Subject: Six-rotor spraying drone, 10 litres

Hello,

We sell sprayers to rice and vegetable growers whose plots are too small or too wet for a tractor. They now walk with knapsacks. We want a six-rotor spraying drone that carries 10 litres of liquid, and expect to build 300 a year.

With a full tank it must stay below 25 kg, the limit of our pilots' licence. Full thrust should be at least 1.6 times that weight, for gusts, and it should hover fully loaded for 8 minutes. It must run on two of the lithium packs we already rent out and charge: 22.2 V, 16 Ah, 15C, 150 x 107 x 56 mm, 1.9 kg each.

It takes off from farm tracks, so no more than 2 m across the propeller tips. In the van it stands on its own feet on a floor space of 600 x 600 mm, under a 1.2 m shelf. Count on hard landings with a full tank, 3 g on level ground.

Growers stock ISO 110-015 flat-fan tips, so please use those. We need 1.5 L/min at 3 bar and a 3 m swath from 1 m above the crop. One person must be able to fill it from a jug as it stands, with tank and batteries in place. It flies in its own spray mist and is rinsed afterwards.

Our aim is a works cost near 2,500 euros without batteries, and under 30,000 euros for tooling. We have a general metal shop with machining, sheet work, welding and printing. Suppliers nearby do castings, extrusions, plastics, rubber, coating and electronics.

Regards

**Design reasoning**

**What a full tank asks of the rotors**

The pieces add up to about 14.4 kg with batteries and an empty tank. Some 9 m of motor leads, 0.8 m of heavy battery cable and 2.6 m of hose add about 0.4 kg, so I size for 24.8 kg full, or 243 N. That is 41 N per rotor in hover.

Six propellers within 2 m, with 40 mm between tips, could be up to 640 mm in diameter. I take 22 inch (560 mm) ones at 600 mm radius, which span 1,760 mm. Each gives 41 N at 4,100 rpm and 74 N at 5,500, so full thrust is 444 N, 1.8 times the weight. A 20 inch propeller at the same speed gives (20/22)^4 x 74 = 51 N and a ratio of only 1.3.

Each propeller sits directly on a bought 170 rpm/V outrunner. Hover needs 1.26 N m and full thrust about 2.27 N m. A 15 mm stator would be rated at only 1.2 N m, with a peak of 2.2, and an overheated motor could drop the craft. Torque grows with the stator's length, so I take 20 mm, for 1.6 N m rated and 2.9 at peak. That leaves about a quarter in hand and costs 0.5 kg on the craft.

**Arms that fold upward**

An arm reaches 459 mm from its pivot, and the van allows 300 mm from the centre. Swung sideways until it lies along the hub, its end would still be √(185.5² + 459²) = 495 mm out. Folded down from a pivot at 370.5 mm, it would reach below the feet. So the arms fold up, slightly past upright, and lean on the root bracket.

Each arm turns on a 6 mm shoulder screw. A second one, 37.5 mm lower, locks it. Full thrust makes 74 N x 0.416 m = 31 N m, about 0.8 kN on each screw, or 14 MPa in double shear. Two fibre washers under a disc spring brake the arm with 4 N m, so it stays where it is put.

With a lock screw forgotten, hover would lift the arm with 41 x 0.416 = 17 N m against that brake. So the end of each lock screw closes a sealed switch, bonded under a tongue of the lower plate. The six are wired in series, and the flight controller refuses to arm while their loop is open. A lost switch or a broken lead opens it too.

The arm is a 28 mm square extrusion in 6063 with a 1.2 mm wall. At the outer root screw's hole it sees about 30 MPa. Carbon tubes of that section would save some 0.4 kg on the craft, but the cost aim speaks against it, unless the wider arms called for below bring the craft to the licence limit. At 1,800 a year, arms and root brackets each justify an extrusion die. Brackets are sawn from their profile and milled; knuckles are milled and bonded into the arms.

**A closed hub from flat sheet**

A moulded shell would need a large tool for 300 hubs. Instead, two laser-cut 2 mm plates of 5052 stand 30 mm apart with the six brackets between them, and rolled bands close the sides. The bands are bedded in silicone, the floor has four 3 mm drains, and the battery tray shuts the only large hatch on a foam gasket. The speed controllers are screwed to the lower plate, which carries off their heat.

**A tank between two hoops**

The tank hangs under the hub, near the centre. Blow moulding needs a dearer tool than 300 tanks a year can pay for, so it is rotationally moulded in HDPE. That asks for an even 3 mm wall and round corners, which suits a funnel that drains to its lowest point.

A landing frame welded all round would not let the tank in. I use two bent hoops of 16 x 1.5 mm 6061 tube, each with a welded cross rail, which slide over the tank from front and rear. Milled posts and beams clamp them. The beams carry the tank at y ±140 mm, close to its front and rear walls, because hangers further in would bend the flat top.

At 3 g each leg takes 24.8 x 9.81 x 3 / 4 = 182 N. With 138 mm from post to skid, that is 25 N m, or 111 MPa in the hoop without help from the rail. The skid sees about 116 MPa at its screw hole, where a bonded core adds support.

**Filling behind the hub**

The hub's rim ends 185 mm behind the centre. The filler's 52 mm bore starts at 209 mm, so a jug pours straight down between the rear arms. A chute with a floor falling at 25° leads into the funnel. Two more necks under the hub stay shut in the field. All three injection-moulded caps are alike and carry breather valves.

**Three tips and no boom**

An 015 tip passes about 0.6 L/min at 3 bar, so 1.5 L/min needs three. A separate boom would need its own joints to fit the van. Two tips hang under the side arms, 1.25 m apart, and the third from the rear rail.

A bought 12 V diaphragm pump gives 1.8 L/min at 3 bar. It needs 0.045 N m over a turn, and its motor is rated at 0.06. A milled acetal manifold splits the flow into 8 mm hoses. Each side hose makes a bow beside the tank, which gives the length that folding takes.

**Power and wiring**

In parallel the packs would put 164 A through the board in hover; in series, at 44.4 V, it is 82 A. Full thrust draws 204 A for up to 10 s, within the packs' 16 x 15 = 240 A and the plugs' 300 A peak. The 150 A fuse has to be a slow one to carry it that long. The motor leads run inside the arms, with slack for folding, to a plug near each motor.

**Assembly and repair**

The tank gets its welded bosses, caps and beams first. Then the hoops slide on and are clamped, and skids and pump follow. The hub is built on its lower plate and screwed to the posts, the arms are pinned in, the lock switches are bonded with their screws home, and the wired upper plate closes it. Propellers go on last. A motor comes off with four screws and its plug; on the two side arms the nozzle covers two of the screws and comes off first.

**Check against the brief**

The wider arms with their brackets called for here aren't in the design yet, and they hold up its release.

- Capacity: met, 10 L with about 0.5 L of air above.
- Mass below 25 kg: to be weighed with the wider arms and their brackets. They must add less than 0.2 kg to the estimated 24.8 kg.
- Thrust: met by calculation, 1.8 against 1.6.
- Hover for 8 minutes: met by calculation; 80% of 16 Ah at 82 A gives 9.4 minutes.
- Packs: met, two of the given size under three straps.
- Span: met, 1,760 of 2,000 mm.
- Van space: met, about 531 x 521 mm and 1,061 mm high with the blades turned along the arms, against 600 x 600 and 1,200 mm.
- Landing at 3 g: to be tested, once the legs have been worked out at the welds, which soften them locally. Elsewhere the tubes stay under half their yield, and I estimate 6 MPa in the tank's wall.
- Flow: 1.5 L/min is met by the pump's rating, 1.8 L/min at 3 bar. The three ISO 110-015 tips take all of that at 3 bar, so it isn't shown that they get the full pressure; the losses on the way are to be worked out, and the pressure left at the tips is to be tested.
- Swath: to be tested. The fans cover 1.25 + 2 x tan 55° = 4.1 m from 1 m, before the rotors' wash.
- Filling: met, the 52 mm bore is open from above and starts 24 mm behind the hub's rim.
- Mist and rinsing: to be tested.
- Cost and tooling: not costed. Before release the parts must be priced against 2,500 euros and the tools against 30,000. Flat sheet, extruded arms and the rotationally moulded tank serve them.

Weak spots, which stay open where a change or a question is named:

- The arms miss a need. Their first bending mode, estimated at 46 Hz, lies near the empty craft's hover speed of 52 Hz, so motors and propellers must be bought balanced. A chipped blade could still break an arm, so a wider profile, with brackets and knuckles to suit, must lift this mode well above all hover speeds, which reach 68 Hz at 25 kg. With the present wall, a 42 mm square would come to about 85 Hz, but its tubes alone add 0.5 kg, which would take the full craft past 25 kg. Section, material and the stiffness of the fork have to be worked out together, within the licence limit.
- A 3 g landing on one skid doubles the hoop stress to 222 MPa and the skid's to 232, close to yield. The brief speaks of level ground, so the buyer must say whether such landings count; if they do, both tubes need a thicker wall.
- The rear nozzle clears the ground by only 37 mm. I have to ask how rough the farm tracks are; stones of that height would call for a guard.
- The tank has no baffle, so hard braking would make the liquid surge. The flight controller must be set to cap the braking at 2 m/s², a lean of 12°, which isn't in the design yet. Flight tests with part-full tanks must still show whether that is gentle enough; if not, the tank needs a baffle.
- Folding means pulling out six lock bolts with a key.
- The friction washers must be faced to each bracket, and the side nozzles shimmed to point the right way.

design.py (build123d, millimetres) builds the pieces and their assembly, and ends with product, the parts list, where each made piece names the folder of its shop programs. Its other words: bodies: what moves as one, the first standing still; joins: how the copies of a body hold; joints: a tree, each at 0 in the pose drawn; stops: copies that meet at the end of a range; loops: pins that close a linkage; cables: drawn only; order: each copy with the way it comes from, and how far; show: about six seconds of the product at work; along: threaded on before the wire is fixed; bends: pressed aside as the other moves; carries: the load of its use; yearly: how many are made in a year; spec: the ratings, loads, sizes and flows of such a product; drives: what moves each axis; tools: tool points with their payload; balances: it walks, flies, swims or balances. Part 1 of 4:

FILE: design.py
"""Six-rotor crop sprayer of the 10 litre class; its tank holds 10 litres. The pump side (-y) is the front."""

import functools
import math

from build123d import *


# ---------------------------------------------------------------- Sizes

PITCH = {3: 0.5, 4: 0.7, 5: 0.8, 10: 1.0}
CLEAR = {3: 3.4, 4: 4.5, 5: 5.5}

# Landing frame
TUBE_D, TUBE_WALL, RAIL_D = 16, 1.5, 14
HOOP_Y, HOOP_Z, HOOP_BEND, LEG_LEAN = 115, 296, 70, 11.5
SKID_X, SKID_LENGTH = 195, 410
FRONT_RAIL_Z, REAR_RAIL_Z = 52, 135
PAD_D, PAD_WIDTH, PAD_Y, PAD_EDGE, PAD_GRIP = 52, 26, 190, 7, 1  # 60 Shore A: each gives 0.6 under the full craft
SKID_Z = PAD_D / 2
PLUG_FROM, PLUG_COLLAR, PLUG_TO, PLUG_D = 4, 12, 26, 12.8  # along the leg from the skid's axis
CORE_LENGTH, CORE_PLAY = 20, 0.2  # bonded into a tube where a screw clamps across it
VENT_D = 3  # lets the air out while the rail is welded
HOOP_TIES, TIE_TAIL = [(8, (0, 0, 0)), (38, (-40, 180, 0))], 24  # on the front hoop: place and turn

# Posts and tank beams; heights from the hoop's axis
POST_X, POST_D, POST_THREAD = 57, 16, 12
CLAMP_WIDTH, CLAMP_LENGTH, CLAMP_HEIGHT, CLAMP_GAP, CLAMP_SCREW_Y = 18, 36, 11, 0.5, 13
BEAM_POCKETS, BEAM_POCKET_WIDTH, BEAM_FLOOR = [(-40, 72), (40, 72)], 13, 2  # middle and length
HOOP_LIFT = 11  # a hoop slides in so far above its saddles, over the heads of the tank screws

# Hub
HUB_Z, PLATE_T, HUB_GAP = 336, 2, 30
FLOOR_Z = HUB_Z + PLATE_T
ROOF_Z = FLOOR_Z + HUB_GAP
DECK_Z = ROOF_Z + PLATE_T
EDGE_BREAK = 0.3  # on the cut edges of the plates and the tray
HUB_FLAT_R, HUB_FLAT = 177, 31  # radius and half width of the flat behind each arm
HUB_BEND = HUB_FLAT_R - HUB_FLAT / math.tan(math.radians(30))
BAND_T, BAND_HEIGHT, BAND_END, BAND_SCREW_Y, BAND_SCREW_PITCH, LAMP_D = 1.5, 29.6, 20.8, 26, 16, 4
AZIMUTHS = range(0, 360, 60)
DRAIN_D, DRAIN_R, DRAIN_AZIMUTHS = 3, 175, (30, 150, 210, 330)  # in the lower plate
HATCH, HATCH_CORNER, HATCH_SEAL = (130, 188), 10, 6  # in the upper plate, shut by the battery tray
GASKET_T, HATCH_GAP = 3, 2  # foam, free and squeezed

# Root bracket and fold: the arm folds up past upright, so the craft stays on its skids; unlocked, it droops onto its heel
PIVOT_R, PIVOT_Z, LOCK_R, LOCK_Z, DIHEDRAL = 185.5, 370.5, 190, 333, 3
FOLD, DROOP = 92, 0.5
PIN_D, PIN_PLAY, PIN_LENGTH, PIN_THREAD, PIN_LEAD_IN = 6, 0.04, 40, 9.5, 0.4  # pivot and lock: shoulder screws ISO 7379
LOCK_WASHER_T, LOCK_NUT_SHANK, DISC_SPRING_T = 1.8, (7.5, 1), 1
FRICTION_D, FRICTION_T = 11, 1  # two fibre washers under the disc spring's 1250 N brake the arm with 4 N m
FRICTION_STOCK, FRICTION_GRIP = 1.2, 0.01  # the washers are bonded, then faced to 0 to 0.02 over their own fork's gap
CHEEK_GAP, CHEEK_T = 28.7, 5.7
EAR_R, CHEEK_NOSE, CHEEK_HEEL = 6.5, (204, 338, 3), (186.5, 331, 9)  # the corners of a cheek's triangle: radius, height and rounding
CHEEK_Y = CHEEK_GAP / 2 + CHEEK_T
WALL_R, WALL_T = 179.5, 7  # the back wall stops the arm at both ends of its fold
STOP_T, STOP_PLAY, STOP_NOTCH_WIDTH = 5, 0.5, 43  # the wall's top, which the folded arm leans on, stands in a notch of the upper plate
STOP_BACK_R = WALL_R - STOP_T
WING_T, BRACKET_BACK_R, BRACKET_SCREW_R, BRACKET_SCREW_Y, BRACKET_THREAD = 6, 157, 162, 17, 10
CABLE_HOLE_D, BUSH_BORE, BUSH_FLANGE_D, BUSH_FLANGE_T = 12, 10, 15, 1  # the way of the motor leads
LOCK_SWITCH, SWITCH_PLUNGER, SWITCH_OFFSET = (13.3, 7, 5.3), (1.6, 0.7), 2.5  # closed by the lock bolt's end; the plunger stands off the body's middle
SWITCH_R, SWITCH_Y = LOCK_R - SWITCH_OFFSET, CHEEK_Y + LOCK_WASHER_T - PIN_LENGTH - PIN_THREAD - SWITCH_PLUNGER[1] - LOCK_SWITCH[1] / 2
SWITCH_TONGUE, SWITCH_LEAD_R = (183.5, 23, 10), 154  # on the lower plate: its middle's radius, length and width; where the switch's leads enter the hub

# Arm; x along it and z up, both from the pivot
ARM, ARM_WALL, ARM_CORNER, ARM_AXIS = 28, 1.2, 2, -16.5
FLUTE_Z, FLUTE_R, FLUTE_DEPTH = 5.5, 4.5, 1.1
TUBE_FROM, TUBE_LENGTH, MOTOR_X = 9, 450, 416
NOZZLE_OFFSET, LEAD_OFFSET = 18, 29.5  # outward and inward of the motor's axis
SPIGOT_LENGTH, SPIGOT_WIDTH, SPIGOT_HEIGHT, SPIGOT_BORE, KNUCKLE_BUSH = 38, 23, 25.3, 17, 10
ROOT_SCREWS_X, EYE_R, KNUCKLE_BOTTOM, KNUCKLE_CORNER, KNUCKLE_LEAD_IN = (20, 37), 5.7, -45, 4, 0.6
KNUCKLE_WIDTH = CHEEK_GAP - 0.1  # the fork squeezes it, and stays 0.3 clear of the tube
RELIEF_AT, RELIEF_R = (-9.5, -18.5), 8.5  # room for the motor leads to bend in when the arm is folded
SEAT_FROM, SEAT_TO, SEAT_WIDTH, SEAT_HEIGHT, SEAT_FLANGE, SEAT_WEB = -19, 26, 25.2, 25.2, 3.5, 2.4
SEAT_RIB_WIDTH, SEAT_RIB_HEIGHT, ACCESS_D = 7, 9, 7.5
CAP_WALL, CAP_DEPTH, CAP_FLOOR, CAP_PLAY, CAP_RIM, CAP_RECESS = 1.3, 8, 1.6, 0.2, 2.5, 0.4
TIES_X = (56, 364)
SLACK_X, SLACK_WAVE = range(72, 313, 30), 8  # the motor leads lie in waves, which give 35 when the arm folds or its plug is drawn out
PHASE_PLUG_X, PHASE_PLUG_LENGTH, PHASE_POLE_R, PHASE_PLUG_WALL = 349, 13, 3.3, 3  # MT60, lying in the tube

# Rotor motor, which is bought complete; heights from the top of the arm
CAN_D, CAN_FROM, RING_TO, BELL_TOP, BELL_SHOULDER = 70, 4.5, 34, 41, 5
RING_BORE, MAGNET_BORE, MAGNETS = 67, 63, 28
STATOR_D, STATOR_FROM, STATOR_HEIGHT, STATOR_SLOTS, COIL_OVERHANG = 62, 9.5, 20, 24, 3.5
FOOT_D, FOOT_T, BASE_BOSS_D, TOWER_D, TOWER_TOP = 56, 3.5, 38, 24, 31
BEARINGS = {698: (8, 19, 6, 11.5), 6800: (10, 19, 5, 12.9), 696: (6, 15, 5, 8.9)}  # bore, outside, width and inner ring
(BEARING_BORE, BEARING_D, BEARING_WIDTH, _), SHOULDER_D = BEARINGS[698], 16.5
BEARING_SEAT_D, JOURNAL_D, SPACER_D = BEARING_D + 0.02, BEARING_BORE - 0.01, 11  # the inner rings are clamped
LOWER_BEARING_Z, UPPER_BEARING_Z, PRELOAD_T = 4, TOWER_TOP - BEARING_WIDTH, 1  # the lower outer ring is bonded, the upper one floats on a wave washer
END_WASHER_T, SHAFT_FROM, SHAFT_THREAD, SHAFT_PRESS = 1, LOWER_BEARING_Z + 0.4, 9, 0.03
MOTOR_SCREWS = [(x, y) for x in (-13, 13) for y in (-7.5, 7.5)]  # four M4 on a 30 circle
LEAD_HOLE_D, LEAD_NOTCH_D = 17, 20  # the motor's plug passes through the sleeve in this hole
BELL_WEB, BELL_STEP, BELL_BOSS_D, BELL_BOSS_FROM, BELL_NOSE_D, BELL_BORE = 2.5, 1.5, 27, 33, 11, 64
VENTS, VENT_R, VENT_WIDTH, VENT_ARC = 6, 27.5, 8, 30

# Propeller, carbon, 22 x 7 inch
PROP_HUB_D, PROP_HUB_T, PILOT_D, PROP_CIRCLE, PROP_WASHER_D, PROP_WASHER_T = 32, 4.5, 10, 20, 28, 2
TRAILING_EDGE, CHORD_AHEAD = 0.9, 0.42
BLADE = [  # radius, chord, angle, thickness, camber; 39 N at 4,000 rpm and 1.2 N m, 74 N at 5,500
    (8, 22, 0, 3.5, 0), (22, 25, 1.5, 3.7, 0), (37, 31, 9, 4, 0.4), (53, 41, 16.5, 4, 1.1), (72, 51, 19.5, 4, 1.7), (100, 54, 16, 3.9, 2),
    (135, 50, 12, 3.5, 1.9), (170, 44, 9.5, 3, 1.7), (205, 37, 8, 2.6, 1.4), (238, 29, 7, 2.2, 1.1), (263, 21, 6, 1.8, 0.8), (280, 11, 6, 1.4, 0.4)]

# Tank: height, half width, half depth, and how full the corners are (0.55 is an ellipse)
TANK_ROWS = [
    (118, 30, 34, 0.56), (120, 42, 47, 0.57), (124, 51, 57, 0.6), (131, 61, 69, 0.63), (141, 72, 85, 0.66), (154, 87, 107, 0.69), (168, 103, 130, 0.72),
    (183, 120, 150, 0.74), (197, 136, 162, 0.74), (210, 150, 167, 0.71), (222, 160, 168, 0.66), (234, 165, 168, 0.6), (246, 166, 168, 0.55),
    (256, 165, 168, 0.51), (263, 163, 168, 0.49), (267, 162, 168, 0.47), (273, 158, 167, 0.46), (278, 152, 164, 0.47), (281, 147, 160, 0.48), (282, 145, 158, 0.49)]
TANK_WALL, TANK_STRAIGHT = 3, (0.24, 0.04)  # the straight part of front and side, as shares of width and depth
RIB_R, RIB_HEIGHT, RIB_LENGTH = 20, 4, 294  # a round rib that keeps the top from warping
TANK_BOTTOM, TANK_TOP, TANK_FRONT = TANK_ROWS[0][0], TANK_ROWS[-1][0], max(row[2] for row in TANK_ROWS)
NECK_X, NECK_D, NECK_TOP, NECK_BORE = 108, 62, 300, 52
FILLER_Y, FILLER_RISE = 235, 5  # the filler neck stands behind the hub, open to the sky between the rear arms, and higher than the other two
CHUTE_FROM, CHUTE_WIDTH, CHUTE_CORNER, CHUTE_EDGE, CHUTE_ROOT = 126, 84, 24, 10, 6  # leads from the filler into the tank
CHUTE_FLOOR_Z, CHUTE_SLOPE = 240, 25  # under the filler's axis
NECK_PITCH, NECK_THREAD_Z, NECK_THREAD_DEPTH, LID_BORE, LID_THREAD_DEPTH = 5, 292.5, 1.2, 64.6, 0.8  # a round thread of one turn
LID_D, LID_HEIGHT, LID_T, LID_RIBS = 70, 16, 2.5, 24
LID_VENT_X, LID_VENT_D = 14, 4
FLANK_STEP = 1.8  # from the neck's ridge down to the cap's, where their flanks bear
GASKET_SQUEEZED = 2.1
BOSS_D, BOSS_FLANGE_D, BOSS_FLANGE_T, BOSS_HEIGHT, OUTLET_D = 10, 24, 3, 10, 10
BOSS_Y = 140  # at the top's edge, so that the tank hangs by its front and rear walls
FRONT_BOSS_FLANGE_D, FRONT_BOSS_HEIGHT = 15, 8  # behind the pump bracket

# Pump bracket; heights from the pump motor's face
WING_SPAN, WING_TOP, WING_BOTTOM, WING_SCREW_X, WING_SCREW_Z, BRACKET_T = 140, 63, 21, 31, 54, 3
PUMP_SCREWS, BUFFER_Z = [(x, z) for x in (-11, 11) for z in (27, 46)], 28

# Pump, which is bought complete; from the middle of its motor's face
PUMP_Z, PUMP_BACK = 207, 22
PUMP_Y = -(TANK_FRONT + FRONT_BOSS_HEIGHT + BRACKET_T + PUMP_BACK)
PUMP_MOTOR_D, PUMP_MOTOR_LENGTH, PUMP_FLANGE_T, PUMP_SHAFT_D, PUMP_SHAFT_TOP, SHAFT_FLAT = 54, 75, 5, 6, 15, 0.5
PUMP_MOTOR_SEAMS, BRUSH_CAP_AT, BRUSH_CAP = (-67, -7), (-13, -10), (12, 3)  # the seams lie between the can and its end shields
HEAD_WIDTH, HEAD_HEIGHT, HEAD_CORNER, PUMP_EAR_X, PUMP_EAR_R, PUMP_EAR_HEIGHT, PUMP_EAR_SEAT = 42, 48, 4, 26.5, 6.5, 17, 12
CASE_BASE_D, CASE_BARREL_D, CASE_TOWER, CASE_PAD, CASE_BACK, CASE_FLANGE_T = 37, 28, (30, 21, 46), (30, 26), 16.5, 7  # the tower by its two diameters and its top
HEAD_WAIST, PUMP_FOOT, PUMP_FOOT_TOP = 2.5, (34, 32), 53
PISTON_Z, THROW, CRANK_D, CRANK_FROM, CRANK_TO, CRANK_SCREW_Z, CRANK_WAY_D, OUTBOARD_Z = 25, 1.5, 15, 4, 21, 9, 23, 37.5
CYLINDER_D, PISTON_PLAY, PISTON_BACK, PISTON_FRONT, PISTON_BOSS_D, PISTON_SPIGOT_D, PISTON_CAP_T = 22, 0.1, 12.5, -14, 12, 6, 2.5
CASE_FRONT, CYLINDER_END, CHAMBER, CLAMP_EDGE = -19, 14.5, [(13, 4.3), (21, 1.8)], 0.6  # the chamber's steps by diameter and depth
BYPASS_D, BYPASS_LENGTH, BYPASS_X, BYPASS_WAY_D = 5.5, 7.3, -2.5, 4  # a relief valve from the outlet back to the inlet
RUBBER_T, RUBBER_SQUEEZED, VALVE_PLATE_T = 1.5, 1.2, 9  # the valve sheet and the diaphragm's middle
DIAPHRAGM_T, CONVOLUTION, BEAD_D, BEAD, BEAD_GROOVE = 1, 1.5, 26.4, (1.5, 2), (2.3, 1.6)  # bead and groove by width and height
WEB_GAP = 0.9  # the land between cylinder and groove lies so far under the crankcase's face: the diaphragm's web crosses it, squeezed by a tenth
VALVE_X, VALVE_Z, VALVE_SEAT_D, VALVE_POCKET_D, VALVE_LIFT, FLAP_D, VALVE_SHEET_D, VALVE_RECESS_D = 6.5, 30, 4.5, 10.5, 2.2, 7, 15.5, 16
COVER_T, COVER_EDGE, PANEL_SIZE, PANEL_CORNER, PANEL_Z, PANEL_T, COVER_SINK = 12, 1, (27, 33), 8, 22, 3, (5.8, 1.5)
PORT_Z, PORT_BOSS_D, PORT_REACH, PORT_SPIGOT, PUMP_WAY_D = 33, 13, 34, (8, 6), 6.5
COVER_SCREWS = [(x, HEAD_HEIGHT / 2 + z) for x in (-17, 0, 17) for z in (-20, 0, 20) if x or z > 0]
COVER_Y = CASE_FRONT - VALVE_PLATE_T
PORT_Y = COVER_Y - COVER_T / 2

# Hoses, manifold and nozzles
HOSE_D, HOSE_BORE, NUT_LENGTH, FITTING_LENGTH = 8, 5, 13, 12
PORT_THREAD, PORT_WAY_D = 7, 7  # in the manifold
NOZZLE_DROP = 11  # from the rear rail's axis to the third nozzle
MANIFOLD_WIDTH, MANIFOLD_Y, MANIFOLD_DEPTH, MANIFOLD_BOTTOM, MANIFOLD_TOP = 22, -23, 16, -47, -5  # from the rear rail's axis
MANIFOLD_PORTS, BLEED_PORT = [(1, -14), (1, -30), (-1, -14)], (-1, -30)  # side and height
NOZZLE_D, NOZZLE_LENGTH, NOZZLE_INLET_Z, NOZZLE_INLET, NOZZLE_CAP_D = 22, 58, -17, 38, 29
NOZZLE_SHIM_T = 0.4  # picked in steps of 0.1, so that a side nozzle comes tight with its inlet toward the hub
BRANCH_Z, BRANCH_ANGLE, BRANCH_LENGTH = -25, 42, 36

# Batteries and what stands on the upper plate
PACK, PACK_EDGE, BATTERY_PAD_T = (150, 107, 56), 4, 2
TRAY, TRAY_Z, STRAP_SLOT = (168, 232, 1.5), DECK_Z + HATCH_GAP, 3
TRAY_SCREWS = [(x, y) for x in (-79.5, 79.5) for y in (-90, 0, 90)] + [(-11, y) for y in (-111.5, 111.5)]
PACK_Z = TRAY_Z + TRAY[2] + BATTERY_PAD_T
STRAPS_X, STRAP_WIDTH, STRAP_T, BUCKLE_Z = (-36, 14, 64), 20, 1.5, 406
BUCKLE_WIRE, BUCKLE_HEIGHT = 1.6, 8
BUCKLE_Y = -PACK[1] - STRAP_T - BUCKLE_WIRE / 2 - 0.1
HOLDER_AT, HOLDER, HOLDER_SCREW_Y, SOCKET, SOCKET_Z, POLE_PITCH, POLE_D = (100, 45), (30, 58, 26), 24.5, (14.5, 31.5, 20), 10, 15, 8
HOLDER_WALL, HOLDER_BOSS, HOLDER_PILOT_D, POWER_WINDOW = 2, 6.5, 2.3, (22, 38)
BALANCE_PLUG, BALANCE_AT, BALANCE_BEND = (5, 18, 8), (PACK[0] / 2, 20, PACK_Z + 42), 26
RECEIVER_AT, RECEIVER = (113, -32), (24, 46, 31)
MAST_Y, MAST_D, MAST_FOOT_D, MAST_FOOT_T, MAST_FOOT_HEIGHT, MAST_SCREW_R, MAST_SOCKET = 148, 4, 28, 4, 24, 10, 14
MAST_BORE, MAST_FOOT_TAPER = MAST_D + 0.1, (12, 9)
ANTENNA_Z, ANTENNA_D, ANTENNA_HEIGHT, ANTENNA_SEAT_D, ANTENNA_SEAT_HEIGHT = 505, 54, 10, 30, 12
ARMING_BUTTON = (9, 4)
GROMMET_HOLE_D, GROMMET_WALL, GROMMET_LIP, DECK_GROMMETS, PUMP_GROMMET = 8, 1.5, 1.2, [(14, 126), (113, -66)], (-71, -125)

# Inside the hub
ESC, ESC_R, ESC_SCREWS_X = (66, 34, 18), 56, (12, 54)
STANDOFF_D, STANDOFF_HEIGHT = 4.2, 8
BOARD_Z = HUB_Z + STANDOFF_HEIGHT
PDB_D, PDB_T, PDB_PAD_R, PDB_PAD_Y, PDB_SCREW_R, PDB_SCREW_AZIMUTHS = 94, 2, 39, 5, 40, (90, 210, 330)
PDB_FEEDS, PDB_AUX = [(-7, -32), (7, -32)], [(-2.2, -43.5), (2.2, -43.5)]  # plus and minus
PDB_FEED_D, PDB_PAD_D = 5.3, 3  # for 8 and 14 AWG leads
PUMP_BOARD, PUMP_BOARD_Y, PUMP_BOARD_T = (58, 64), -134, 1.6
PUMP_BOARD_SCREWS = [(x, y) for x in (-24.5, 24.5) for y in (-27.5, 27.5)]
PUMP_BOARD_PLUGS = {"supply": (-7, 26), "signal": (10, 26), "pump": (-23, 0)}
CONTROLLER, DAMPER_T = (34, 48, 14), 3
POWER_MODULE, POWER_MODULE_Y, TERMINAL_X, TERMINAL_D, TERMINAL_T = (44, 26, 18), -86, 10, 11, 1.2
POWER_LEAD_D, LUG_LENGTH, CLIP_WALL, CLIPS = 6.5, 20, 1.2, [(88, -12, 0), (77, -57, -32)]  # 8 AWG; the clips' places and turns

BELOW = (Align.CENTER, Align.CENTER, Align.MAX)
ABOVE = (Align.CENTER, Align.CENTER, Align.MIN)


# ---------------------------------------------------------------- Shared features

def sin(degrees):
    return math.sin(math.radians(degrees))


def cos(degrees):
    return math.cos(math.radians(degrees))


def turned(point, degrees):
    """A point of the plane, turned about the origin."""
    x, y = point
    return x * cos(degrees) - y * sin(degrees), x * sin(degrees) + y * cos(degrees)


def facing(origin, normal):
    """A place whose z points out of a face."""
    return Location(Plane(origin, z_dir=normal))


def blind(d, depth):
    """A hole down from the current places."""
    Cylinder(d / 2, depth, align=BELOW, mode=Mode.SUBTRACT)


def tapped(d, depth):
    """A blind thread down from the current places, drilled three pitches deeper."""
    blind(d, depth)
    blind(d - PITCH[d], depth + 3 * PITCH[d])


def drilled(d, depth):
    """A hole down from the current places, which ends in the drill's point."""
    blind(d, depth)
    with Locations((0, 0, -depth)):
        Cone(0, d / 2, 0.3 * d, align=BELOW, mode=Mode.SUBTRACT)


def half_section(*points):
    """A section of (radius, height) points, to be revolved about z."""
    with BuildSketch(Plane.XZ) as section:
        with BuildLine():
            Polyline(*points, close=True)
        make_face()
    return section.sketch


def oval(width, length=0):
    """A circle, or with a length a slot along y."""
    with BuildSketch() as outline:
        if length:
            SlotOverall(length, width, rotation=90)
        else:
            Circle(width / 2)
    return outline.sketch


def make_ring(outside, bore, height):
    with BuildPart() as ring:
        Cylinder(outside / 2, height, align=ABOVE)
        Hole(bore / 2)
    return ring.part


def make_block(size, corner):
    with BuildPart() as block:
        with BuildSketch():
            RectangleRounded(size[0], size[1], corner)
        extrude(amount=size[2])
    return block.part


# ---------------------------------------------------------------- Standard parts

def make_screw(standard, d, length):
    """ISO 4762, 7380, 10642 or 4026, with its hexagon socket."""
    r, tip = d / 2, 0.12 * d
    shank = [(0, -length), (r - tip, -length), (r, tip - length)]
    if standard == 4762:
        rim = {3: 2.75, 4: 3.5, 5: 4.25}[d]
        head = [(r, 0), (rim, 0), (rim, 0.9 * d), (rim - 0.09 * d, d), (0, d)]
    elif standard == 7380:
        head = [(r, 0), (0.95 * d, 0), (0.95 * d, 0.08 * d), (0.86 * d, 0.22 * d), (0.64 * d, 0.42 * d), (0.39 * d, 0.55 * d), (0, 0.55 * d)]
    elif standard == 10642:
        head = [(r, -0.62 * d), (1.12 * d, 0), (0, 0)]
    else:
        head = [(r, 0), (0, 0)]
    key = {4762: 0.8, 7380: 0.63, 10642: 0.63, 4026: 0.5}[standard] * d
    with BuildPart() as screw:
        revolve(half_section(*shank, *head), Axis.Z)
        with BuildSketch(Plane.XY.offset(head[-1][1])):
            RegularPolygon(key / 2, 6, major_radius=False)
        extrude(amount=-0.4 * d, mode=Mode.SUBTRACT)
    return screw.part


def make_tapping_screw():
    with BuildPart() as screw:
        revolve(half_section((0, -9.5), (0.3, -9.5), (1.45, -7.2), (1.45, 0), (2.75, 0), (2.75, 1.4), (1.8, 2.4), (0, 2.4)), Axis.Z)
        with Locations((0, 0, 2.4)):
            Box(3, 0.7, 1.2, align=BELOW, mode=Mode.SUBTRACT)
            Box(0.7, 3, 1.2, align=BELOW, mode=Mode.SUBTRACT)
    return screw.part


def make_shoulder_screw():
    """ISO 7379: a ground shoulder, and an M5 thread beyond it."""
    r, tip = (PIN_D - PIN_PLAY) / 2, -PIN_LENGTH - PIN_THREAD
    with BuildPart() as screw:
        revolve(half_section((0, tip), (1.9, tip), (2.5, tip + 0.6), (2.5, -PIN_LENGTH), (r - PIN_LEAD_IN, -PIN_LENGTH), (r, PIN_LEAD_IN - PIN_LENGTH),
                             (r, 0), (5, 0), (5, 4), (4.5, 4.5), (0, 4.5)), Axis.Z)
        with BuildSketch(Plane.XY.offset(4.5)):
            RegularPolygon(1.5, 6, major_radius=False)
        extrude(amount=-2.5, mode=Mode.SUBTRACT)
    return screw.part


def make_clinch_nut():
    """Its body stands on z = 0."""
    with BuildPart() as nut:
        Cylinder(5, 5, align=ABOVE)
        chamfer(nut.edges().sort_by(Axis.Z)[-1], 1)
        Cylinder(LOCK_NUT_SHANK[0] / 2 + 0.02, LOCK_NUT_SHANK[1], align=BELOW)
        Hole(2.5)
    return nut.part


def make_lock_nut():
    with BuildPart() as nut:
        with BuildSketch():
            RegularPolygon(4, 6, major_radius=False)
        extrude(amount=4.7)
        with Locations((0, 0, 4.7)):
            Cone(3.75, 3.2, 1.5, align=ABOVE)
        Hole(2.5)
    return nut.part


def make_inner_ring(number):
    bore, _, width, inner = BEARINGS[number]
    return make_ring(inner, bore, width)


def make_outer_ring(number):
    """With its balls and shields."""
    bore, outside, top, inner = BEARINGS[number]
    shield, lip, r = inner / 2 + 0.05, (outside + bore - inner) / 2, outside / 2
    with BuildPart() as ring:
        revolve(half_section((shield, 0.3), (lip, 0.3), (lip, 0), (r, 0), (r, top), (lip, top), (lip, top - 0.3), (shield, top - 0.3)), Axis.Z)
    return ring.part


def make_grommet(hole, sheet):
    """Lines a hole of that outline in a sheet that lies on z = 0."""
    with BuildPart() as grommet:
        for grow, z, height, mode in ((GROMMET_LIP, -GROMMET_LIP, GROMMET_LIP, Mode.ADD), (0, 0, sheet, Mode.ADD), (GROMMET_LIP, sheet, GROMMET_LIP, Mode.ADD),
                                      (-GROMMET_WALL, -GROMMET_LIP, sheet + 2 * GROMMET_LIP, Mode.SUBTRACT)):
            with BuildSketch(Plane.XY.offset(z)):
                add(oval(*[size + 2 * grow for size in hole]))
            extrude(amount=height, mode=mode)
    return grommet.part


def make_lead_bush(length):
    """Its flange stands on z = 0."""
    r, bore = CABLE_HOLE_D / 2 - 0.05, BUSH_BORE / 2
    with BuildPart() as bush:
        revolve(half_section((bore, -length), (r - 0.3, -length), (r, 0.3 - length), (r, 0), (BUSH_FLANGE_D / 2, 0), (BUSH_FLANGE_D / 2, BUSH_FLANGE_T), (bore, BUSH_FLANGE_T)), Axis.Z)
    return bush.part


def make_buffer():
    with BuildPart() as buffer:
        Cone(4.2, 5, FRONT_BOSS_HEIGHT, align=BELOW)
    return buffer.part


# ---------------------------------------------------------------- Landing frame

def leg_x(z):
    """Where a leg's axis lies at a height."""
    return SKID_X - (z - SKID_Z) * sin(LEG_LEAN) / cos(LEG_LEAN)


LEG_END = (SKID_X - PLUG_COLLAR * sin(LEG_LEAN), SKID_Z + PLUG_COLLAR * cos(LEG_LEAN))


def make_hoop():
    x, z = LEG_END
    with BuildPart() as hoop:
        with BuildLine(Plane.XZ) as path:
            FilletPolyline((-x, z), (-leg_x(HOOP_Z), HOOP_Z), (leg_x(HOOP_Z), HOOP_Z), (x, z), radius=HOOP_BEND)
        with BuildSketch(Plane((-x, 0, z), z_dir=(sin(LEG_LEAN), 0, cos(LEG_LEAN)))):
            Circle(TUBE_D / 2)
            Circle(TUBE_D / 2 - TUBE_WALL, mode=Mode.SUBTRACT)
        sweep(path=path.line)
    return hoop.part


def make_rail(z, hole_d, both_walls):
    """A cross tube, coped to the legs at that height."""
    with BuildPart() as rail:
        with BuildSketch(Plane.YZ):
            Circle(RAIL_D / 2)
            Circle(RAIL_D / 2 - TUBE_WALL, mode=Mode.SUBTRACT)
        extrude(amount=leg_x(z) - 3, both=True)
        with Locations(*[facing((side * leg_x(z), 0, 0), (-side * sin(LEG_LEAN), 0, cos(LEG_LEAN))) for side in (-1, 1)]):
            Hole(TUBE_D / 2, 2 * RAIL_D)
        with Locations((0, 0, RAIL_D if both_walls else 0)):
            blind(hole_d, 2 * RAIL_D)
    return rail.part


def make_front_rail():
    return make_rail(FRONT_RAIL_Z, VENT_D, False)


def make_rear_rail():
    return make_rail(REAR_RAIL_Z, CLEAR[5], True)


def make_leg_plug():
    r = PLUG_D / 2
    with BuildPart() as plug:
        revolve(half_section((0, PLUG_FROM), (TUBE_D / 2, PLUG_FROM), (TUBE_D / 2, PLUG_COLLAR), (r, PLUG_COLLAR), (r, PLUG_TO - 0.6), (r - 0.6, PLUG_TO), (0, PLUG_TO)), Axis.Z)
        Cylinder(TUBE_D / 2, 2 * TUBE_D, rotation=(90, 0, 0), mode=Mode.SUBTRACT)
        Hole(2.5)
    return plug.part


def make_skid():
    with BuildPart() as skid:
        with BuildSketch(Plane.XZ):
            Circle(TUBE_D / 2)
            Circle(TUBE_D / 2 - TUBE_WALL, mode=Mode.SUBTRACT)
        extrude(amount=SKID_LENGTH / 2, both=True)
        with Locations((0, -HOOP_Y), (0, HOOP_Y)):
            Hole(CLEAR[5] / 2)
    return skid.part


def make_core(tube_d):
    r, end = (tube_d - CORE_PLAY) / 2 - TUBE_WALL, CORE_LENGTH / 2
    with BuildPart() as core:
        revolve(half_section((0, -end), (r, -end), (r, end - 0.6), (r - 0.6, end), (0, end)), Axis.Z)
        with Locations(facing((0, 0, 0), (0, 1, 0))):
            Hole(CLEAR[5] / 2)
    return core.part


def make_skid_core():
    return make_core(TUBE_D)


def make_rail_core():
    return make_core(RAIL_D)


def make_pad():
    with BuildPart() as pad:
        Cylinder(PAD_D / 2, PAD_WIDTH)
        fillet(pad.edges().filter_by(GeomType.CIRCLE), PAD_EDGE)
        Hole((TUBE_D - PAD_GRIP) / 2)
    return pad.part


def make_skid_plug():
    with BuildPart() as plug:
        Cylinder(TUBE_D / 2 + 1.5, 6, align=ABOVE)
        fillet(plug.edges().sort_by(Axis.Z)[-1], 5)
        Cylinder(TUBE_D / 2 - TUBE_WALL - 0.3, 12, align=BELOW)
        with Locations((0, 0, -2), (0, 0, -5), (0, 0, -8)):
            Cone(TUBE_D / 2 - TUBE_WALL - 0.3, TUBE_D / 2 - TUBE_WALL + 0.3, 2, align=BELOW)
        blind(9, 12)
    return plug.part


def make_hoop_tie():
    """A cable tie round the hoop, which lies along z; its tail points to +y."""
    with BuildPart() as tie:
        Cylinder(TUBE_D / 2 + 1, 3.6)
        with Locations((-TUBE_D / 2 - 2.5, 0)):
            Box(4, 6, 5.5)
            Box(1, TIE_TAIL, 3.6, align=(Align.CENTER, Align.MIN, Align.CENTER))
        Hole(TUBE_D / 2)
    return tie.part


def make_post():
    height = HUB_Z - HOOP_Z
    with BuildPart() as post:
        with BuildSketch(Plane.XY.offset(CLAMP_GAP)):
            RectangleRounded(CLAMP_WIDTH, CLAMP_LENGTH, 4)
        extrude(amount=CLAMP_HEIGHT - CLAMP_GAP)
        with Locations((0, -CLAMP_SCREW_Y), (0, CLAMP_SCREW_Y)):
            Hole(CLEAR[4] / 2)
        with Locations((0, 0, CLAMP_HEIGHT)):
            Cylinder(POST_D / 2, height - CLAMP_HEIGHT, align=ABOVE)
        Cylinder(TUBE_D / 2, 2 * CLAMP_WIDTH, rotation=(0, 90, 0), mode=Mode.SUBTRACT)
        with Locations((0, 0, height)):
            tapped(5, POST_THREAD)
    return post.part


BEAM_SCREWS = [(0, hoop + y) for hoop in (-HOOP_Y, HOOP_Y) for y in (-CLAMP_SCREW_Y, CLAMP_SCREW_Y)]
BEAM_LENGTH, BEAM_SOCKET = 2 * BOSS_Y + CLAMP_WIDTH, BOSS_HEIGHT - BOSS_FLANGE_T


def make_tank_beam():
    """The lower half of two hoop clamps, whose ends carry the tank by its shoulders."""
    with BuildPart() as beam:
        with BuildSketch(Plane.XY.offset(-CLAMP_HEIGHT)):
            RectangleRounded(CLAMP_WIDTH, BEAM_LENGTH, 4)
        extrude(amount=CLAMP_HEIGHT - CLAMP_GAP)
        with BuildSketch():
            for y, length in BEAM_POCKETS:
                with Locations((0, y)):
                    RectangleRounded(BEAM_POCKET_WIDTH, length, 4.5)
        extrude(amount=BEAM_FLOOR - CLAMP_HEIGHT, mode=Mode.SUBTRACT)
        with Locations((0, -HOOP_Y), (0, HOOP_Y)):
            Cylinder(TUBE_D / 2, 2 * CLAMP_WIDTH, rotation=(0, 90, 0), mode=Mode.SUBTRACT)
        with Locations(*BEAM_SCREWS):
            Hole(2)
        with Locations(*[facing((0, y, -CLAMP_HEIGHT), (0, 0, -1)) for y in (-BOSS_Y, BOSS_Y)]):
            Hole(CLEAR[5] / 2)
            blind(BOSS_D + 0.5, BEAM_SOCKET)
    return beam.part


# ---------------------------------------------------------------- Hub

POSTS = [(x, y) for y in (-HOOP_Y, HOOP_Y) for x in (-POST_X, POST_X)]
BRACKET_SCREWS = [turned((BRACKET_SCREW_R, y), a) for a in AZIMUTHS for y in (-BRACKET_SCREW_Y, BRACKET_SCREW_Y)]
ESC_SCREWS = [turned((ESC_R + x, 0), a) for a in AZIMUTHS for x in ESC_SCREWS_X]
PDB_SCREWS = [turned((PDB_SCREW_R, 0), a) for a in PDB_SCREW_AZIMUTHS]
PDB_PADS = [turned((PDB_PAD_R, y), a) for a in AZIMUTHS for y in (PDB_PAD_Y, -PDB_PAD_Y)]
STANDOFFS = PDB_SCREWS + [(x, PUMP_BOARD_Y + y) for x, y in PUMP_BOARD_SCREWS]
HOLDERS = [(side * HOLDER_AT[0], side * HOLDER_AT[1]) for side in (-1, 1)]
HOLDER_SCREWS = [(x, y + dy) for x, y in HOLDERS for dy in (-HOLDER_SCREW_Y, HOLDER_SCREW_Y)]
MAST_SCREWS = [turned((MAST_SCREW_R, 0), a) for a in (90, 210, 330)]
DRAINS = [turned((DRAIN_R, 0), a) for a in DRAIN_AZIMUTHS]
SWITCH_GROMMETS = [turned((SWITCH_LEAD_R, SWITCH_Y), a) for a in AZIMUTHS]


def hub_outline():
    with BuildSketch() as outline:
        RegularPolygon(HUB_FLAT_R, 6, major_radius=False, rotation=30)
        fillet(outline.vertices(), HUB_BEND)
        with Locations(*BRACKET_SCREWS):
            Circle(CLEAR[4] / 2, mode=Mode.SUBTRACT)
    return outline.sketch


def rims(plate):
    """The outer edges and those of the openings, on both faces; round holes are left out."""
    return [edge for face in plate.faces().filter_by(Plane.XY) for wire in face.wires() if len(wire.edges()) > 1 for edge in wire.edges()]


def make_lower_plate():
    """A tongue beside each lock carries its switch."""
    with BuildPart() as tongue:
        add(make_block((*SWITCH_TONGUE[1:], PLATE_T), 2))
        chamfer(rims(tongue), EDGE_BREAK)
    with BuildPart() as plate:
        extrude(hub_outline(), PLATE_T)
        with BuildSketch():
            for d, points in ((CLEAR[5], POSTS), (CLEAR[3], ESC_SCREWS), (STANDOFF_D, STANDOFFS), (GROMMET_HOLE_D, [PUMP_GROMMET, *SWITCH_GROMMETS]), (DRAIN_D, DRAINS)):
                with Locations(*points):
                    Circle(d / 2)
        extrude(amount=PLATE_T, mode=Mode.SUBTRACT)
        chamfer(rims(plate), EDGE_BREAK)
        with Locations(*[Rot(0, 0, a) * Pos(SWITCH_TONGUE[0], SWITCH_Y, 0) for a in AZIMUTHS]):
            add(tongue.part)
    return plate.part


def make_lock_switch():
    """Hangs from z = 0 and is drawn closed; its plunger points to +y, and its leads leave along -x."""
    with BuildPart() as switch:
        Box(*LOCK_SWITCH, align=BELOW)
        with Locations(facing((SWITCH_OFFSET, LOCK_SWITCH[1] / 2, -LOCK_SWITCH[2] / 2), (0, 1, 0))):
            Cylinder(SWITCH_PLUNGER[0] / 2, SWITCH_PLUNGER[1], align=ABOVE)
    return switch.part


def make_upper_plate():
    with BuildPart() as plate:
        extrude(hub_outline(), PLATE_T)
        with BuildSketch():
            RectangleRounded(*HATCH, HATCH_CORNER)
            with PolarLocations(STOP_BACK_R - STOP_PLAY, len(AZIMUTHS)):
                RectangleRounded(2 * STOP_T, STOP_NOTCH_WIDTH, 1.2, align=(Align.MIN, Align.CENTER))
            with Locations(*HOLDERS):
                add(oval(*POWER_WINDOW))
            for d, points in ((CLEAR[3], HOLDER_SCREWS + [(x, MAST_Y + y) for x, y in MAST_SCREWS]), (STANDOFF_D, TRAY_SCREWS), (GROMMET_HOLE_D, DECK_GROMMETS)):
                with Locations(*points):
                    Circle(d / 2)
        extrude(amount=PLATE_T, mode=Mode.SUBTRACT)
        chamfer(rims(plate), EDGE_BREAK)
    return plate.part


def make_hatch_gasket():
    with BuildPart() as gasket:
        with BuildSketch():
            RectangleRounded(*[size + 2 * HATCH_SEAL for size in HATCH], HATCH_CORNER + HATCH_SEAL)
            RectangleRounded(*HATCH, HATCH_CORNER, mode=Mode.SUBTRACT)
        extrude(amount=GASKET_T)
    return gasket.part


def make_battery_tray():
    """The lid of the hub; the straps' slots lie outside its gasket."""
    with BuildPart() as tray:
        with BuildSketch():
            RectangleRounded(*TRAY[:2], 4)
            with Locations(*[(x, side * (PACK[1] + STRAP_T - STRAP_SLOT / 2)) for x in STRAPS_X for side in (-1, 1)]):
                RectangleRounded(STRAP_WIDTH + 3, STRAP_SLOT, 1, mode=Mode.SUBTRACT)
        extrude(amount=TRAY[2])
        chamfer(rims(tray), EDGE_BREAK)
        with Locations(*TRAY_SCREWS):
            Hole(CLEAR[3] / 2)
    return tray.part


def make_hub_band():
    """The wall between the arms at azimuth 0 and 60."""
    r = HUB_FLAT_R - BAND_T / 2
    with BuildPart() as band:
        with BuildSketch():
            with BuildLine():
                FilletPolyline((r, BAND_END), (r, r * sin(30) / cos(30)), turned((r, -BAND_END), 60), radius=HUB_BEND - BAND_T / 2)
            trace(line_width=BAND_T)
        extrude(amount=BAND_HEIGHT / 2, both=True)
        for a, y in ((0, BAND_SCREW_Y), (60, -BAND_SCREW_Y)):
            with Locations(*[Rot(0, 0, a) * facing((HUB_FLAT_R, y, z * BAND_SCREW_PITCH / 2), (1, 0, 0)) for z in (-1, 1)]):
                Hole(CLEAR[3] / 2, 2 * BAND_T)
    return band.part


LAMP = Rot(0, 0, 30) * facing(((HUB_FLAT_R - HUB_BEND) / cos(30) + HUB_BEND, 0, 0), (1, 0, 0))


def make_front_band():
    with BuildPart() as band:
        add(make_hub_band())
        with Locations(LAMP):
            Hole(LAMP_D / 2, 2 * BAND_T)
    return band.part


def make_status_lamp():
    """Snaps into the band, whose face is z = 0."""
    r = LAMP_D / 2 - 0.05
    with BuildPart() as lamp:
        revolve(half_section((0, -8), (r - 0.3, -8), (r + 0.35, -BAND_T - 0.05), (r, -BAND_T - 0.05), (r, 0), (r + 0.8, 0), (r + 0.5, 0.8), (1, 1.8), (0, 2)), Axis.Z)
    return lamp.part


BAND_SCREWS = [(y, FLOOR_Z + (HUB_GAP + z * BAND_SCREW_PITCH) / 2) for y in (-BAND_SCREW_Y, BAND_SCREW_Y) for z in (-1, 1)]
BRACKET_BOTTOM, BRACKET_TOP, WING_R = CHEEK_HEEL[1] - CHEEK_HEEL[2], PIVOT_Z + EAR_R, HUB_FLAT_R - BAND_T
LUG_BACK_R, BRACKET_NOSE_R, STOP_TOP = CHEEK_HEEL[0] - CHEEK_HEEL[2], CHEEK_NOSE[0] + CHEEK_NOSE[2], BRACKET_TOP - 1


def bracket_section(stock=0):
    """The extruded section: two cheeks, the back wall, a wing for each band and a boss for each plate screw. The fork is milled to size."""
    back, nose = WALL_R - WALL_T, BRACKET_NOSE_R
    half = [(WALL_R + stock, CHEEK_GAP / 2 - stock), (nose, CHEEK_GAP / 2 - stock), (nose, CHEEK_Y), (WING_R, CHEEK_Y), (WING_R, HUB_FLAT), (WING_R - WING_T, HUB_FLAT),
            (WING_R - WING_T, BRACKET_SCREW_Y + 4.5), (BRACKET_BACK_R, BRACKET_SCREW_Y + 4.5), (BRACKET_BACK_R, BRACKET_SCREW_Y - 4.5),
            (BRACKET_SCREW_R + 5, BRACKET_SCREW_Y - 4.5), (BRACKET_SCREW_R + 8, CHEEK_GAP / 2 + 1), (back, CHEEK_GAP / 2 + 1)]
    with BuildSketch() as section:
        Polygon(*half, *[(x, -y) for x, y in reversed(half)], align=None)
        fillet(section.vertices().group_by(Axis.X)[0], 3)
    return section.sketch


def cheek_outline():
    """The bracket seen along its pivot, in (radius, height): a triangle that flares out from the ear to a nose under the arm."""
    with BuildSketch() as outline:
        with BuildLine():
            for r, z, rounding in ((PIVOT_R, PIVOT_Z, EAR_R), CHEEK_NOSE, CHEEK_HEEL):
                CenterArc((r, z), rounding, 180, 360)
            Line((LUG_BACK_R, CHEEK_HEEL[1]), (LUG_BACK_R, STOP_TOP))
        make_hull()
        with Locations((BRACKET_BACK_R, FLOOR_Z)):
            Rectangle(WALL_R - BRACKET_BACK_R, HUB_GAP, align=Align.MIN)
        with Locations((STOP_BACK_R, ROOF_Z)):
            Rectangle(STOP_T, STOP_TOP - ROOF_Z, align=Align.MIN)
    return outline.sketch


def pin_holes(places, y):
    """Reamed along y, with a lead-in in the face where the screws enter."""
    with Locations(*[facing((x, y, z), (0, 1, 0)) for x, z in places]):
        CounterSinkHole(PIN_D / 2, PIN_D / 2 + PIN_LEAD_IN, counter_sink_angle=90)


def make_root_bracket():
    """Built where it stands for the arm along +x. Under the hub its two cheeks stand free."""
    with BuildPart() as bracket:
        extrude(Plane.XY.offset(BRACKET_BOTTOM) * bracket_section(), BRACKET_TOP - BRACKET_BOTTOM, dir=(0, 0, 1))
        extrude(Plane.XZ * cheek_outline(), HUB_FLAT + 1, both=True, mode=Mode.INTERSECT)
        with Locations((WALL_R, 0, FLOOR_Z)):
            Box(2 * WALL_T, CHEEK_GAP, HUB_GAP, align=BELOW, mode=Mode.SUBTRACT)
        with Locations((WING_R, -HUB_FLAT, ROOF_Z), (WING_R, HUB_FLAT, ROOF_Z)):
            Box(2 * WING_T, 2 * (HUB_FLAT - CHEEK_Y), HUB_GAP, align=ABOVE, mode=Mode.SUBTRACT)
        pin_holes([(PIVOT_R, PIVOT_Z), (LOCK_R, LOCK_Z)], CHEEK_Y)
        with Locations(facing((LOCK_R, -CHEEK_Y, LOCK_Z), (0, -1, 0))):
            blind(*LOCK_NUT_SHANK)
        with Locations(facing((WALL_R, 0, PIVOT_Z + ARM_AXIS), (1, 0, 0))):
            blind(CABLE_HOLE_D, WALL_T)
        with Locations(*[facing((WING_R, y, z), (1, 0, 0)) for y, z in BAND_SCREWS]):
            blind(3, WING_T)
        for y in (-BRACKET_SCREW_Y, BRACKET_SCREW_Y):
            with Locations(facing((BRACKET_SCREW_R, y, ROOF_Z), (0, 0, 1)), facing((BRACKET_SCREW_R, y, FLOOR_Z), (0, 0, -1))):
                blind(4, BRACKET_THREAD)
                blind(4 - PITCH[4], HUB_GAP)
    return bracket.part


# ---------------------------------------------------------------- Arm

LOCK_IN_ARM = turned((LOCK_R - PIVOT_R, LOCK_Z - PIVOT_Z), -DIHEDRAL)
SPIGOT_END = TUBE_FROM + SPIGOT_LENGTH
FRICTION_Y, FRICTION_SEAT_D = (CHEEK_GAP + FRICTION_GRIP) / 2 - FRICTION_T, FRICTION_D + 1


def knuckle_outline():
    """Seen along the pivot, without the spigot: the heel meets the bracket's wall when the arm droops, the back when it is folded."""
    wall = WALL_R - PIVOT_R
    heel = [turned((wall, z), DROOP - DIHEDRAL) for z in (-24, KNUCKLE_BOTTOM + KNUCKLE_CORNER)]
    back = [turned((wall, z), -FOLD - DIHEDRAL) for z in (5.5, 2.5)]
    with BuildSketch() as outline:
        Polygon(*back, (0, EYE_R), (-EYE_R, 0), *heel, (-KNUCKLE_CORNER, KNUCKLE_BOTTOM), (TUBE_FROM - KNUCKLE_CORNER, KNUCKLE_BOTTOM),
                (TUBE_FROM, KNUCKLE_BOTTOM + KNUCKLE_CORNER), (TUBE_FROM, 0.5), align=None)
        Circle(EYE_R)
        with Locations(RELIEF_AT):
            Circle(RELIEF_R, mode=Mode.SUBTRACT)
    return outline.sketch


def make_knuckle():
    with BuildPart() as knuckle:
        extrude(Plane.XZ * knuckle_outline(), KNUCKLE_WIDTH / 2, both=True)
        chamfer(knuckle.edges().filter_by(Axis.Y, reverse=True), KNUCKLE_LEAD_IN)
        with Locations((TUBE_FROM + SPIGOT_LENGTH / 2, 0, ARM_AXIS)):
            Box(SPIGOT_LENGTH, SPIGOT_WIDTH, SPIGOT_HEIGHT)
        chamfer(knuckle.edges().group_by(Axis.X)[-1], 1)
        pin_holes([(0, 0), LOCK_IN_ARM], KNUCKLE_WIDTH / 2)
        with Locations(*[facing((0, side * FRICTION_Y, 0), (0, -side, 0)) for side in (-1, 1)]):
            blind(FRICTION_SEAT_D, FRICTION_T)
        with Locations(facing((SPIGOT_END, 0, ARM_AXIS), (1, 0, 0))):
            Hole(CABLE_HOLE_D / 2)
            blind(SPIGOT_BORE, SPIGOT_LENGTH)
        with Locations(*[(x, 0, ARM_AXIS + ARM / 2) for x in ROOT_SCREWS_X]):
            blind(4, ARM / 2)
    return knuckle.part

def arm_section():
    """A square tube with two flutes in each side wall."""
    flutes = [(side * (ARM / 2 + FLUTE_R - FLUTE_DEPTH), z) for side in (-1, 1) for z in (-FLUTE_Z, FLUTE_Z)]
    with BuildSketch() as inside:
        RectangleRounded(ARM - 2 * ARM_WALL, ARM - 2 * ARM_WALL, ARM_CORNER - ARM_WALL)
        with Locations(*flutes):
            Circle(FLUTE_R + ARM_WALL, mode=Mode.SUBTRACT)
    with BuildSketch() as section:
        RectangleRounded(ARM, ARM, ARM_CORNER)
        with Locations(*flutes):
            Circle(FLUTE_R, mode=Mode.SUBTRACT)
        add(inside.sketch, mode=Mode.SUBTRACT)
    return section.sketch


TUBE_MOTOR_X = MOTOR_X - TUBE_FROM


def make_arm_tube():
    with BuildPart() as tube:
        extrude(Plane.YZ * arm_section(), TUBE_LENGTH, dir=(1, 0, 0))
        with Locations(*[(x - TUBE_FROM, 0, ARM / 2) for x in ROOT_SCREWS_X], *[(TUBE_MOTOR_X + x, y, ARM / 2) for x, y in MOTOR_SCREWS]):
            blind(CLEAR[4], 2 * ARM_WALL)
        with Locations((TUBE_MOTOR_X - LEAD_OFFSET, 0, ARM / 2)):
            blind(LEAD_HOLE_D, 2 * ARM_WALL)
        with Locations(*[facing((TUBE_MOTOR_X + x, y, -ARM / 2), (0, 0, -1)) for x, y in MOTOR_SCREWS]):
            blind(ACCESS_D, 2 * ARM_WALL)
        with Locations(facing((TUBE_MOTOR_X + NOZZLE_OFFSET, 0, -ARM / 2), (0, 0, -1))):
            blind(CLEAR[5], 2 * ARM_WALL)
    return tube.part


def seat_section():
    with BuildSketch() as section:
        with Locations(*[(0, side * (SEAT_HEIGHT - SEAT_FLANGE) / 2) for side in (-1, 1)]):
            RectangleRounded(SEAT_WIDTH, SEAT_FLANGE, 1.2)
        Rectangle(SEAT_WEB, SEAT_HEIGHT)
        with Locations((0, (SEAT_RIB_HEIGHT - SEAT_HEIGHT) / 2)):
            RectangleRounded(SEAT_RIB_WIDTH, SEAT_RIB_HEIGHT, 1.2)
    return section.sketch


def make_motor_seat():
    """An I-section inside the arm's tip: it backs the motor screws and takes the nozzle's stud."""
    with BuildPart() as seat:
        extrude(Plane.YZ.offset(SEAT_FROM) * seat_section(), SEAT_TO - SEAT_FROM, dir=(1, 0, 0))
        with Locations(*MOTOR_SCREWS):
            Hole(CLEAR[4] / 2)
            blind(ACCESS_D, SEAT_HEIGHT)
        with Locations(facing((NOZZLE_OFFSET, 0, -SEAT_HEIGHT / 2), (0, 0, -1))):
            tapped(5, SEAT_RIB_HEIGHT + 2 * PITCH[5])
    return seat.part


def make_end_cap():
    with BuildPart() as cap:
        with BuildSketch(Plane.XY.offset(CAP_FLOOR - CAP_DEPTH)):
            RectangleRounded(ARM + 2 * CAP_WALL, ARM + 2 * CAP_WALL, ARM_CORNER + CAP_WALL)
        extrude(amount=CAP_DEPTH, taper=1)
        fillet(cap.edges().group_by(Axis.Z)[-1], 0.8)
        with BuildSketch():
            RectangleRounded(ARM + CAP_PLAY, ARM + CAP_PLAY, ARM_CORNER)
        extrude(amount=-CAP_DEPTH, mode=Mode.SUBTRACT)
        with BuildSketch(Plane.XY.offset(CAP_FLOOR)):
            RectangleRounded(*[ARM + 2 * (CAP_WALL - CAP_RIM)] * 2, 1.5)
        extrude(amount=-CAP_RECESS, taper=20, mode=Mode.SUBTRACT)
    return cap.part


HOSE_DROP = (ARM + HOSE_D) / 2 + 0.3


def make_cable_tie():
    """Drawn tight round the arm and the hose under it; z along the arm."""
    corner = ARM / 2 - ARM_CORNER
    with BuildPart() as tie:
        for grow, mode in ((1, Mode.ADD), (0, Mode.SUBTRACT)):
            with BuildSketch() as loop:
                Polygon((corner, corner), (-corner, corner), (-corner, -corner), (-2, -HOSE_DROP - 2.2), (2, -HOSE_DROP - 2.2), (corner, -corner), align=None)
                offset(amount=ARM_CORNER + grow)
            extrude(loop.sketch, 1.8, both=True, mode=mode)
        with Locations((8, ARM / 2 + 2.5)):
            Box(6, 4, 5.5)
    return tie.part


PHASE_POLES = [turned((PHASE_POLE_R, 0), a) for a in (210, 90, 330)]
PHASE_PLUG_Z = ARM_AXIS - ARM / 2 + ARM_WALL + PHASE_POLE_R / 2 + PHASE_PLUG_WALL


def phase_outline(wall):
    """Round the three poles, across x."""
    with BuildSketch(Plane.YZ) as outline:
        RegularPolygon(PHASE_POLE_R, 3, rotation=90)
        offset(amount=wall)
    return outline.sketch


def phase_nose(wall):
    """One corner is cut off as the key."""
    with BuildPart() as nose:
        extrude(phase_outline(wall), 7, dir=(-1, 0, 0))
        split(bisect_by=Plane.XY.offset(PHASE_POLE_R + wall - 0.6), keep=Keep.BOTTOM)
    return nose.part


def make_motor_plug():
    with BuildPart() as plug:
        extrude(phase_outline(PHASE_PLUG_WALL), PHASE_PLUG_LENGTH, dir=(1, 0, 0))
        add(phase_nose(PHASE_PLUG_WALL - 0.78))
    return plug.part


def make_motor_socket():
    with BuildPart() as socket:
        extrude(phase_outline(PHASE_PLUG_WALL), PHASE_PLUG_LENGTH, dir=(-1, 0, 0))
        add(phase_nose(PHASE_PLUG_WALL - 0.8), mode=Mode.SUBTRACT)
    return socket.part


# ---------------------------------------------------------------- Rotor motor and propeller

PROP_SCREWS = [turned((PROP_CIRCLE / 2, 0), a) for a in range(45, 360, 90)]
PRELOAD_Z = UPPER_BEARING_Z - PRELOAD_T


def make_motor_base():
    seat, shoulder, lower = BEARING_SEAT_D / 2, SHOULDER_D / 2, LOWER_BEARING_Z + BEARING_WIDTH
    with BuildPart() as base:
        revolve(half_section(
            (seat + 0.4, 0), (FOOT_D / 2, 0), (FOOT_D / 2, FOOT_T), (BASE_BOSS_D / 2, FOOT_T), (BASE_BOSS_D / 2, STATOR_FROM), (TOWER_D / 2, STATOR_FROM),
            (TOWER_D / 2, TOWER_TOP - 0.5), (TOWER_D / 2 - 0.5, TOWER_TOP), (seat + 0.4, TOWER_TOP), (seat, TOWER_TOP - 0.4), (seat, PRELOAD_Z),
            (shoulder, PRELOAD_Z), (shoulder, lower), (seat, lower), (seat, 0.4)), Axis.Z)
        with Locations(*MOTOR_SCREWS):
            Hole(2)
        with Locations((-LEAD_OFFSET, 0)):
            Hole(LEAD_NOTCH_D / 2)
    return base.part


def make_stator_core():
    with BuildPart() as core:
        with BuildSketch():
            Circle(STATOR_D / 2)
            Circle(STATOR_D / 2 - 1.5, mode=Mode.SUBTRACT)
            with PolarLocations(STATOR_D / 2, STATOR_SLOTS, 180 / STATOR_SLOTS):
                Rectangle(5, 2, mode=Mode.SUBTRACT)
            with PolarLocations(24.5, STATOR_SLOTS):
                Rectangle(11, 2.4)
            Circle(19.5)
            Circle(TOWER_D / 2 + 0.02, mode=Mode.SUBTRACT)
        extrude(amount=STATOR_HEIGHT)
    return core.part


def make_winding():
    """A coil on each tooth, joined by the ring of their leads."""
    with BuildPart() as winding:
        with Locations((0, 0, -COIL_OVERHANG)):
            add(make_ring(48, 42, 2))
        with PolarLocations(24.5, STATOR_SLOTS):
            with Locations((0, 0, STATOR_HEIGHT / 2)):
                Box(9, 5, STATOR_HEIGHT + 2 * COIL_OVERHANG - 1)
                Box(9, 2.4, STATOR_HEIGHT, mode=Mode.SUBTRACT)
    return winding.part


def make_magnet_ring():
    """The steel can with its bonded magnets."""
    outside, bore = CAN_D / 2, RING_BORE / 2
    with BuildPart() as ring:
        revolve(half_section((bore, CAN_FROM), (outside, CAN_FROM), (outside, CAN_FROM + 3), (outside - 0.5, CAN_FROM + 3.5), (outside, CAN_FROM + 4), (outside, RING_TO), (bore, RING_TO)), Axis.Z)
        with PolarLocations(MAGNET_BORE / 2, MAGNETS):
            with Locations((0, 0, STATOR_FROM)):
                Box((RING_BORE - MAGNET_BORE) / 2 + 0.2, 5.8, STATOR_HEIGHT, align=(Align.MIN, Align.CENTER, Align.MIN))
    return ring.part


BELL_SPIGOT_D = RING_BORE - 0.06
SHAFT_HEAD_D, SHAFT_TOP = PILOT_D - 0.03, BELL_TOP + PROP_HUB_T + PROP_WASHER_T - 0.5


def vent_outlines():
    with BuildSketch() as vents:
        for k in range(VENTS):
            SlotArc(Edge.make_circle(VENT_R, start_angle=k * 360 / VENTS + VENT_ARC / 2, end_angle=k * 360 / VENTS + 3 * VENT_ARC / 2), VENT_WIDTH)
    return vents.sketch


def make_motor_bell():
    spigot, web = BELL_SPIGOT_D / 2, BELL_TOP - BELL_WEB
    with BuildPart() as bell:
        revolve(half_section((0, TOWER_TOP), (spigot - 0.3, TOWER_TOP), (spigot, TOWER_TOP + 0.3), (spigot, RING_TO), (CAN_D / 2, RING_TO), (CAN_D / 2, BELL_TOP), (0, BELL_TOP)), Axis.Z)
        fillet(bell.edges().filter_by(GeomType.CIRCLE).sort_by(Axis.Z)[-1], BELL_SHOULDER)
        for inner, outer, top in ((BELL_NOSE_D, BELL_BORE, BELL_BOSS_FROM), (BELL_BOSS_D, BELL_BORE, web - BELL_STEP), (BELL_BOSS_D, BELL_BORE - 2 * BELL_STEP, web)):
            add(make_ring(outer, inner, top), mode=Mode.SUBTRACT)
        extrude(Plane.XY.offset(web - BELL_STEP) * vent_outlines(), 2 * BELL_WEB, dir=(0, 0, 1), mode=Mode.SUBTRACT)
        Hole(BEARING_BORE / 2)
        with Locations(*PROP_SCREWS):
            Hole(1.5)
    return bell.part


def make_motor_shaft():
    """Its head takes the thrust from the bell and centres the propeller."""
    r, seat, head, top = JOURNAL_D / 2, (BEARING_BORE + SHAFT_PRESS) / 2, SHAFT_HEAD_D / 2, SHAFT_TOP
    with BuildPart() as shaft:
        revolve(half_section(
            (0, SHAFT_FROM), (r - 0.4, SHAFT_FROM), (r, SHAFT_FROM + 0.4), (r, TOWER_TOP), (seat, TOWER_TOP + 0.5),
            (seat, BELL_TOP), (head, BELL_TOP), (head, top - 0.5), (head - 0.5, top), (0, top)), Axis.Z)
        with Locations(facing((0, 0, SHAFT_FROM), (0, 0, -1))):
            tapped(4, SHAFT_THREAD)
    return shaft.part


SPACER_LENGTH, SPACER_BORE = UPPER_BEARING_Z - LOWER_BEARING_Z - BEARING_WIDTH, BEARING_BORE + 0.1


def make_bearing_spacer():
    """Takes the end screw's pull from one inner ring to the other, past the balls."""
    return make_ring(SPACER_D, SPACER_BORE, SPACER_LENGTH)
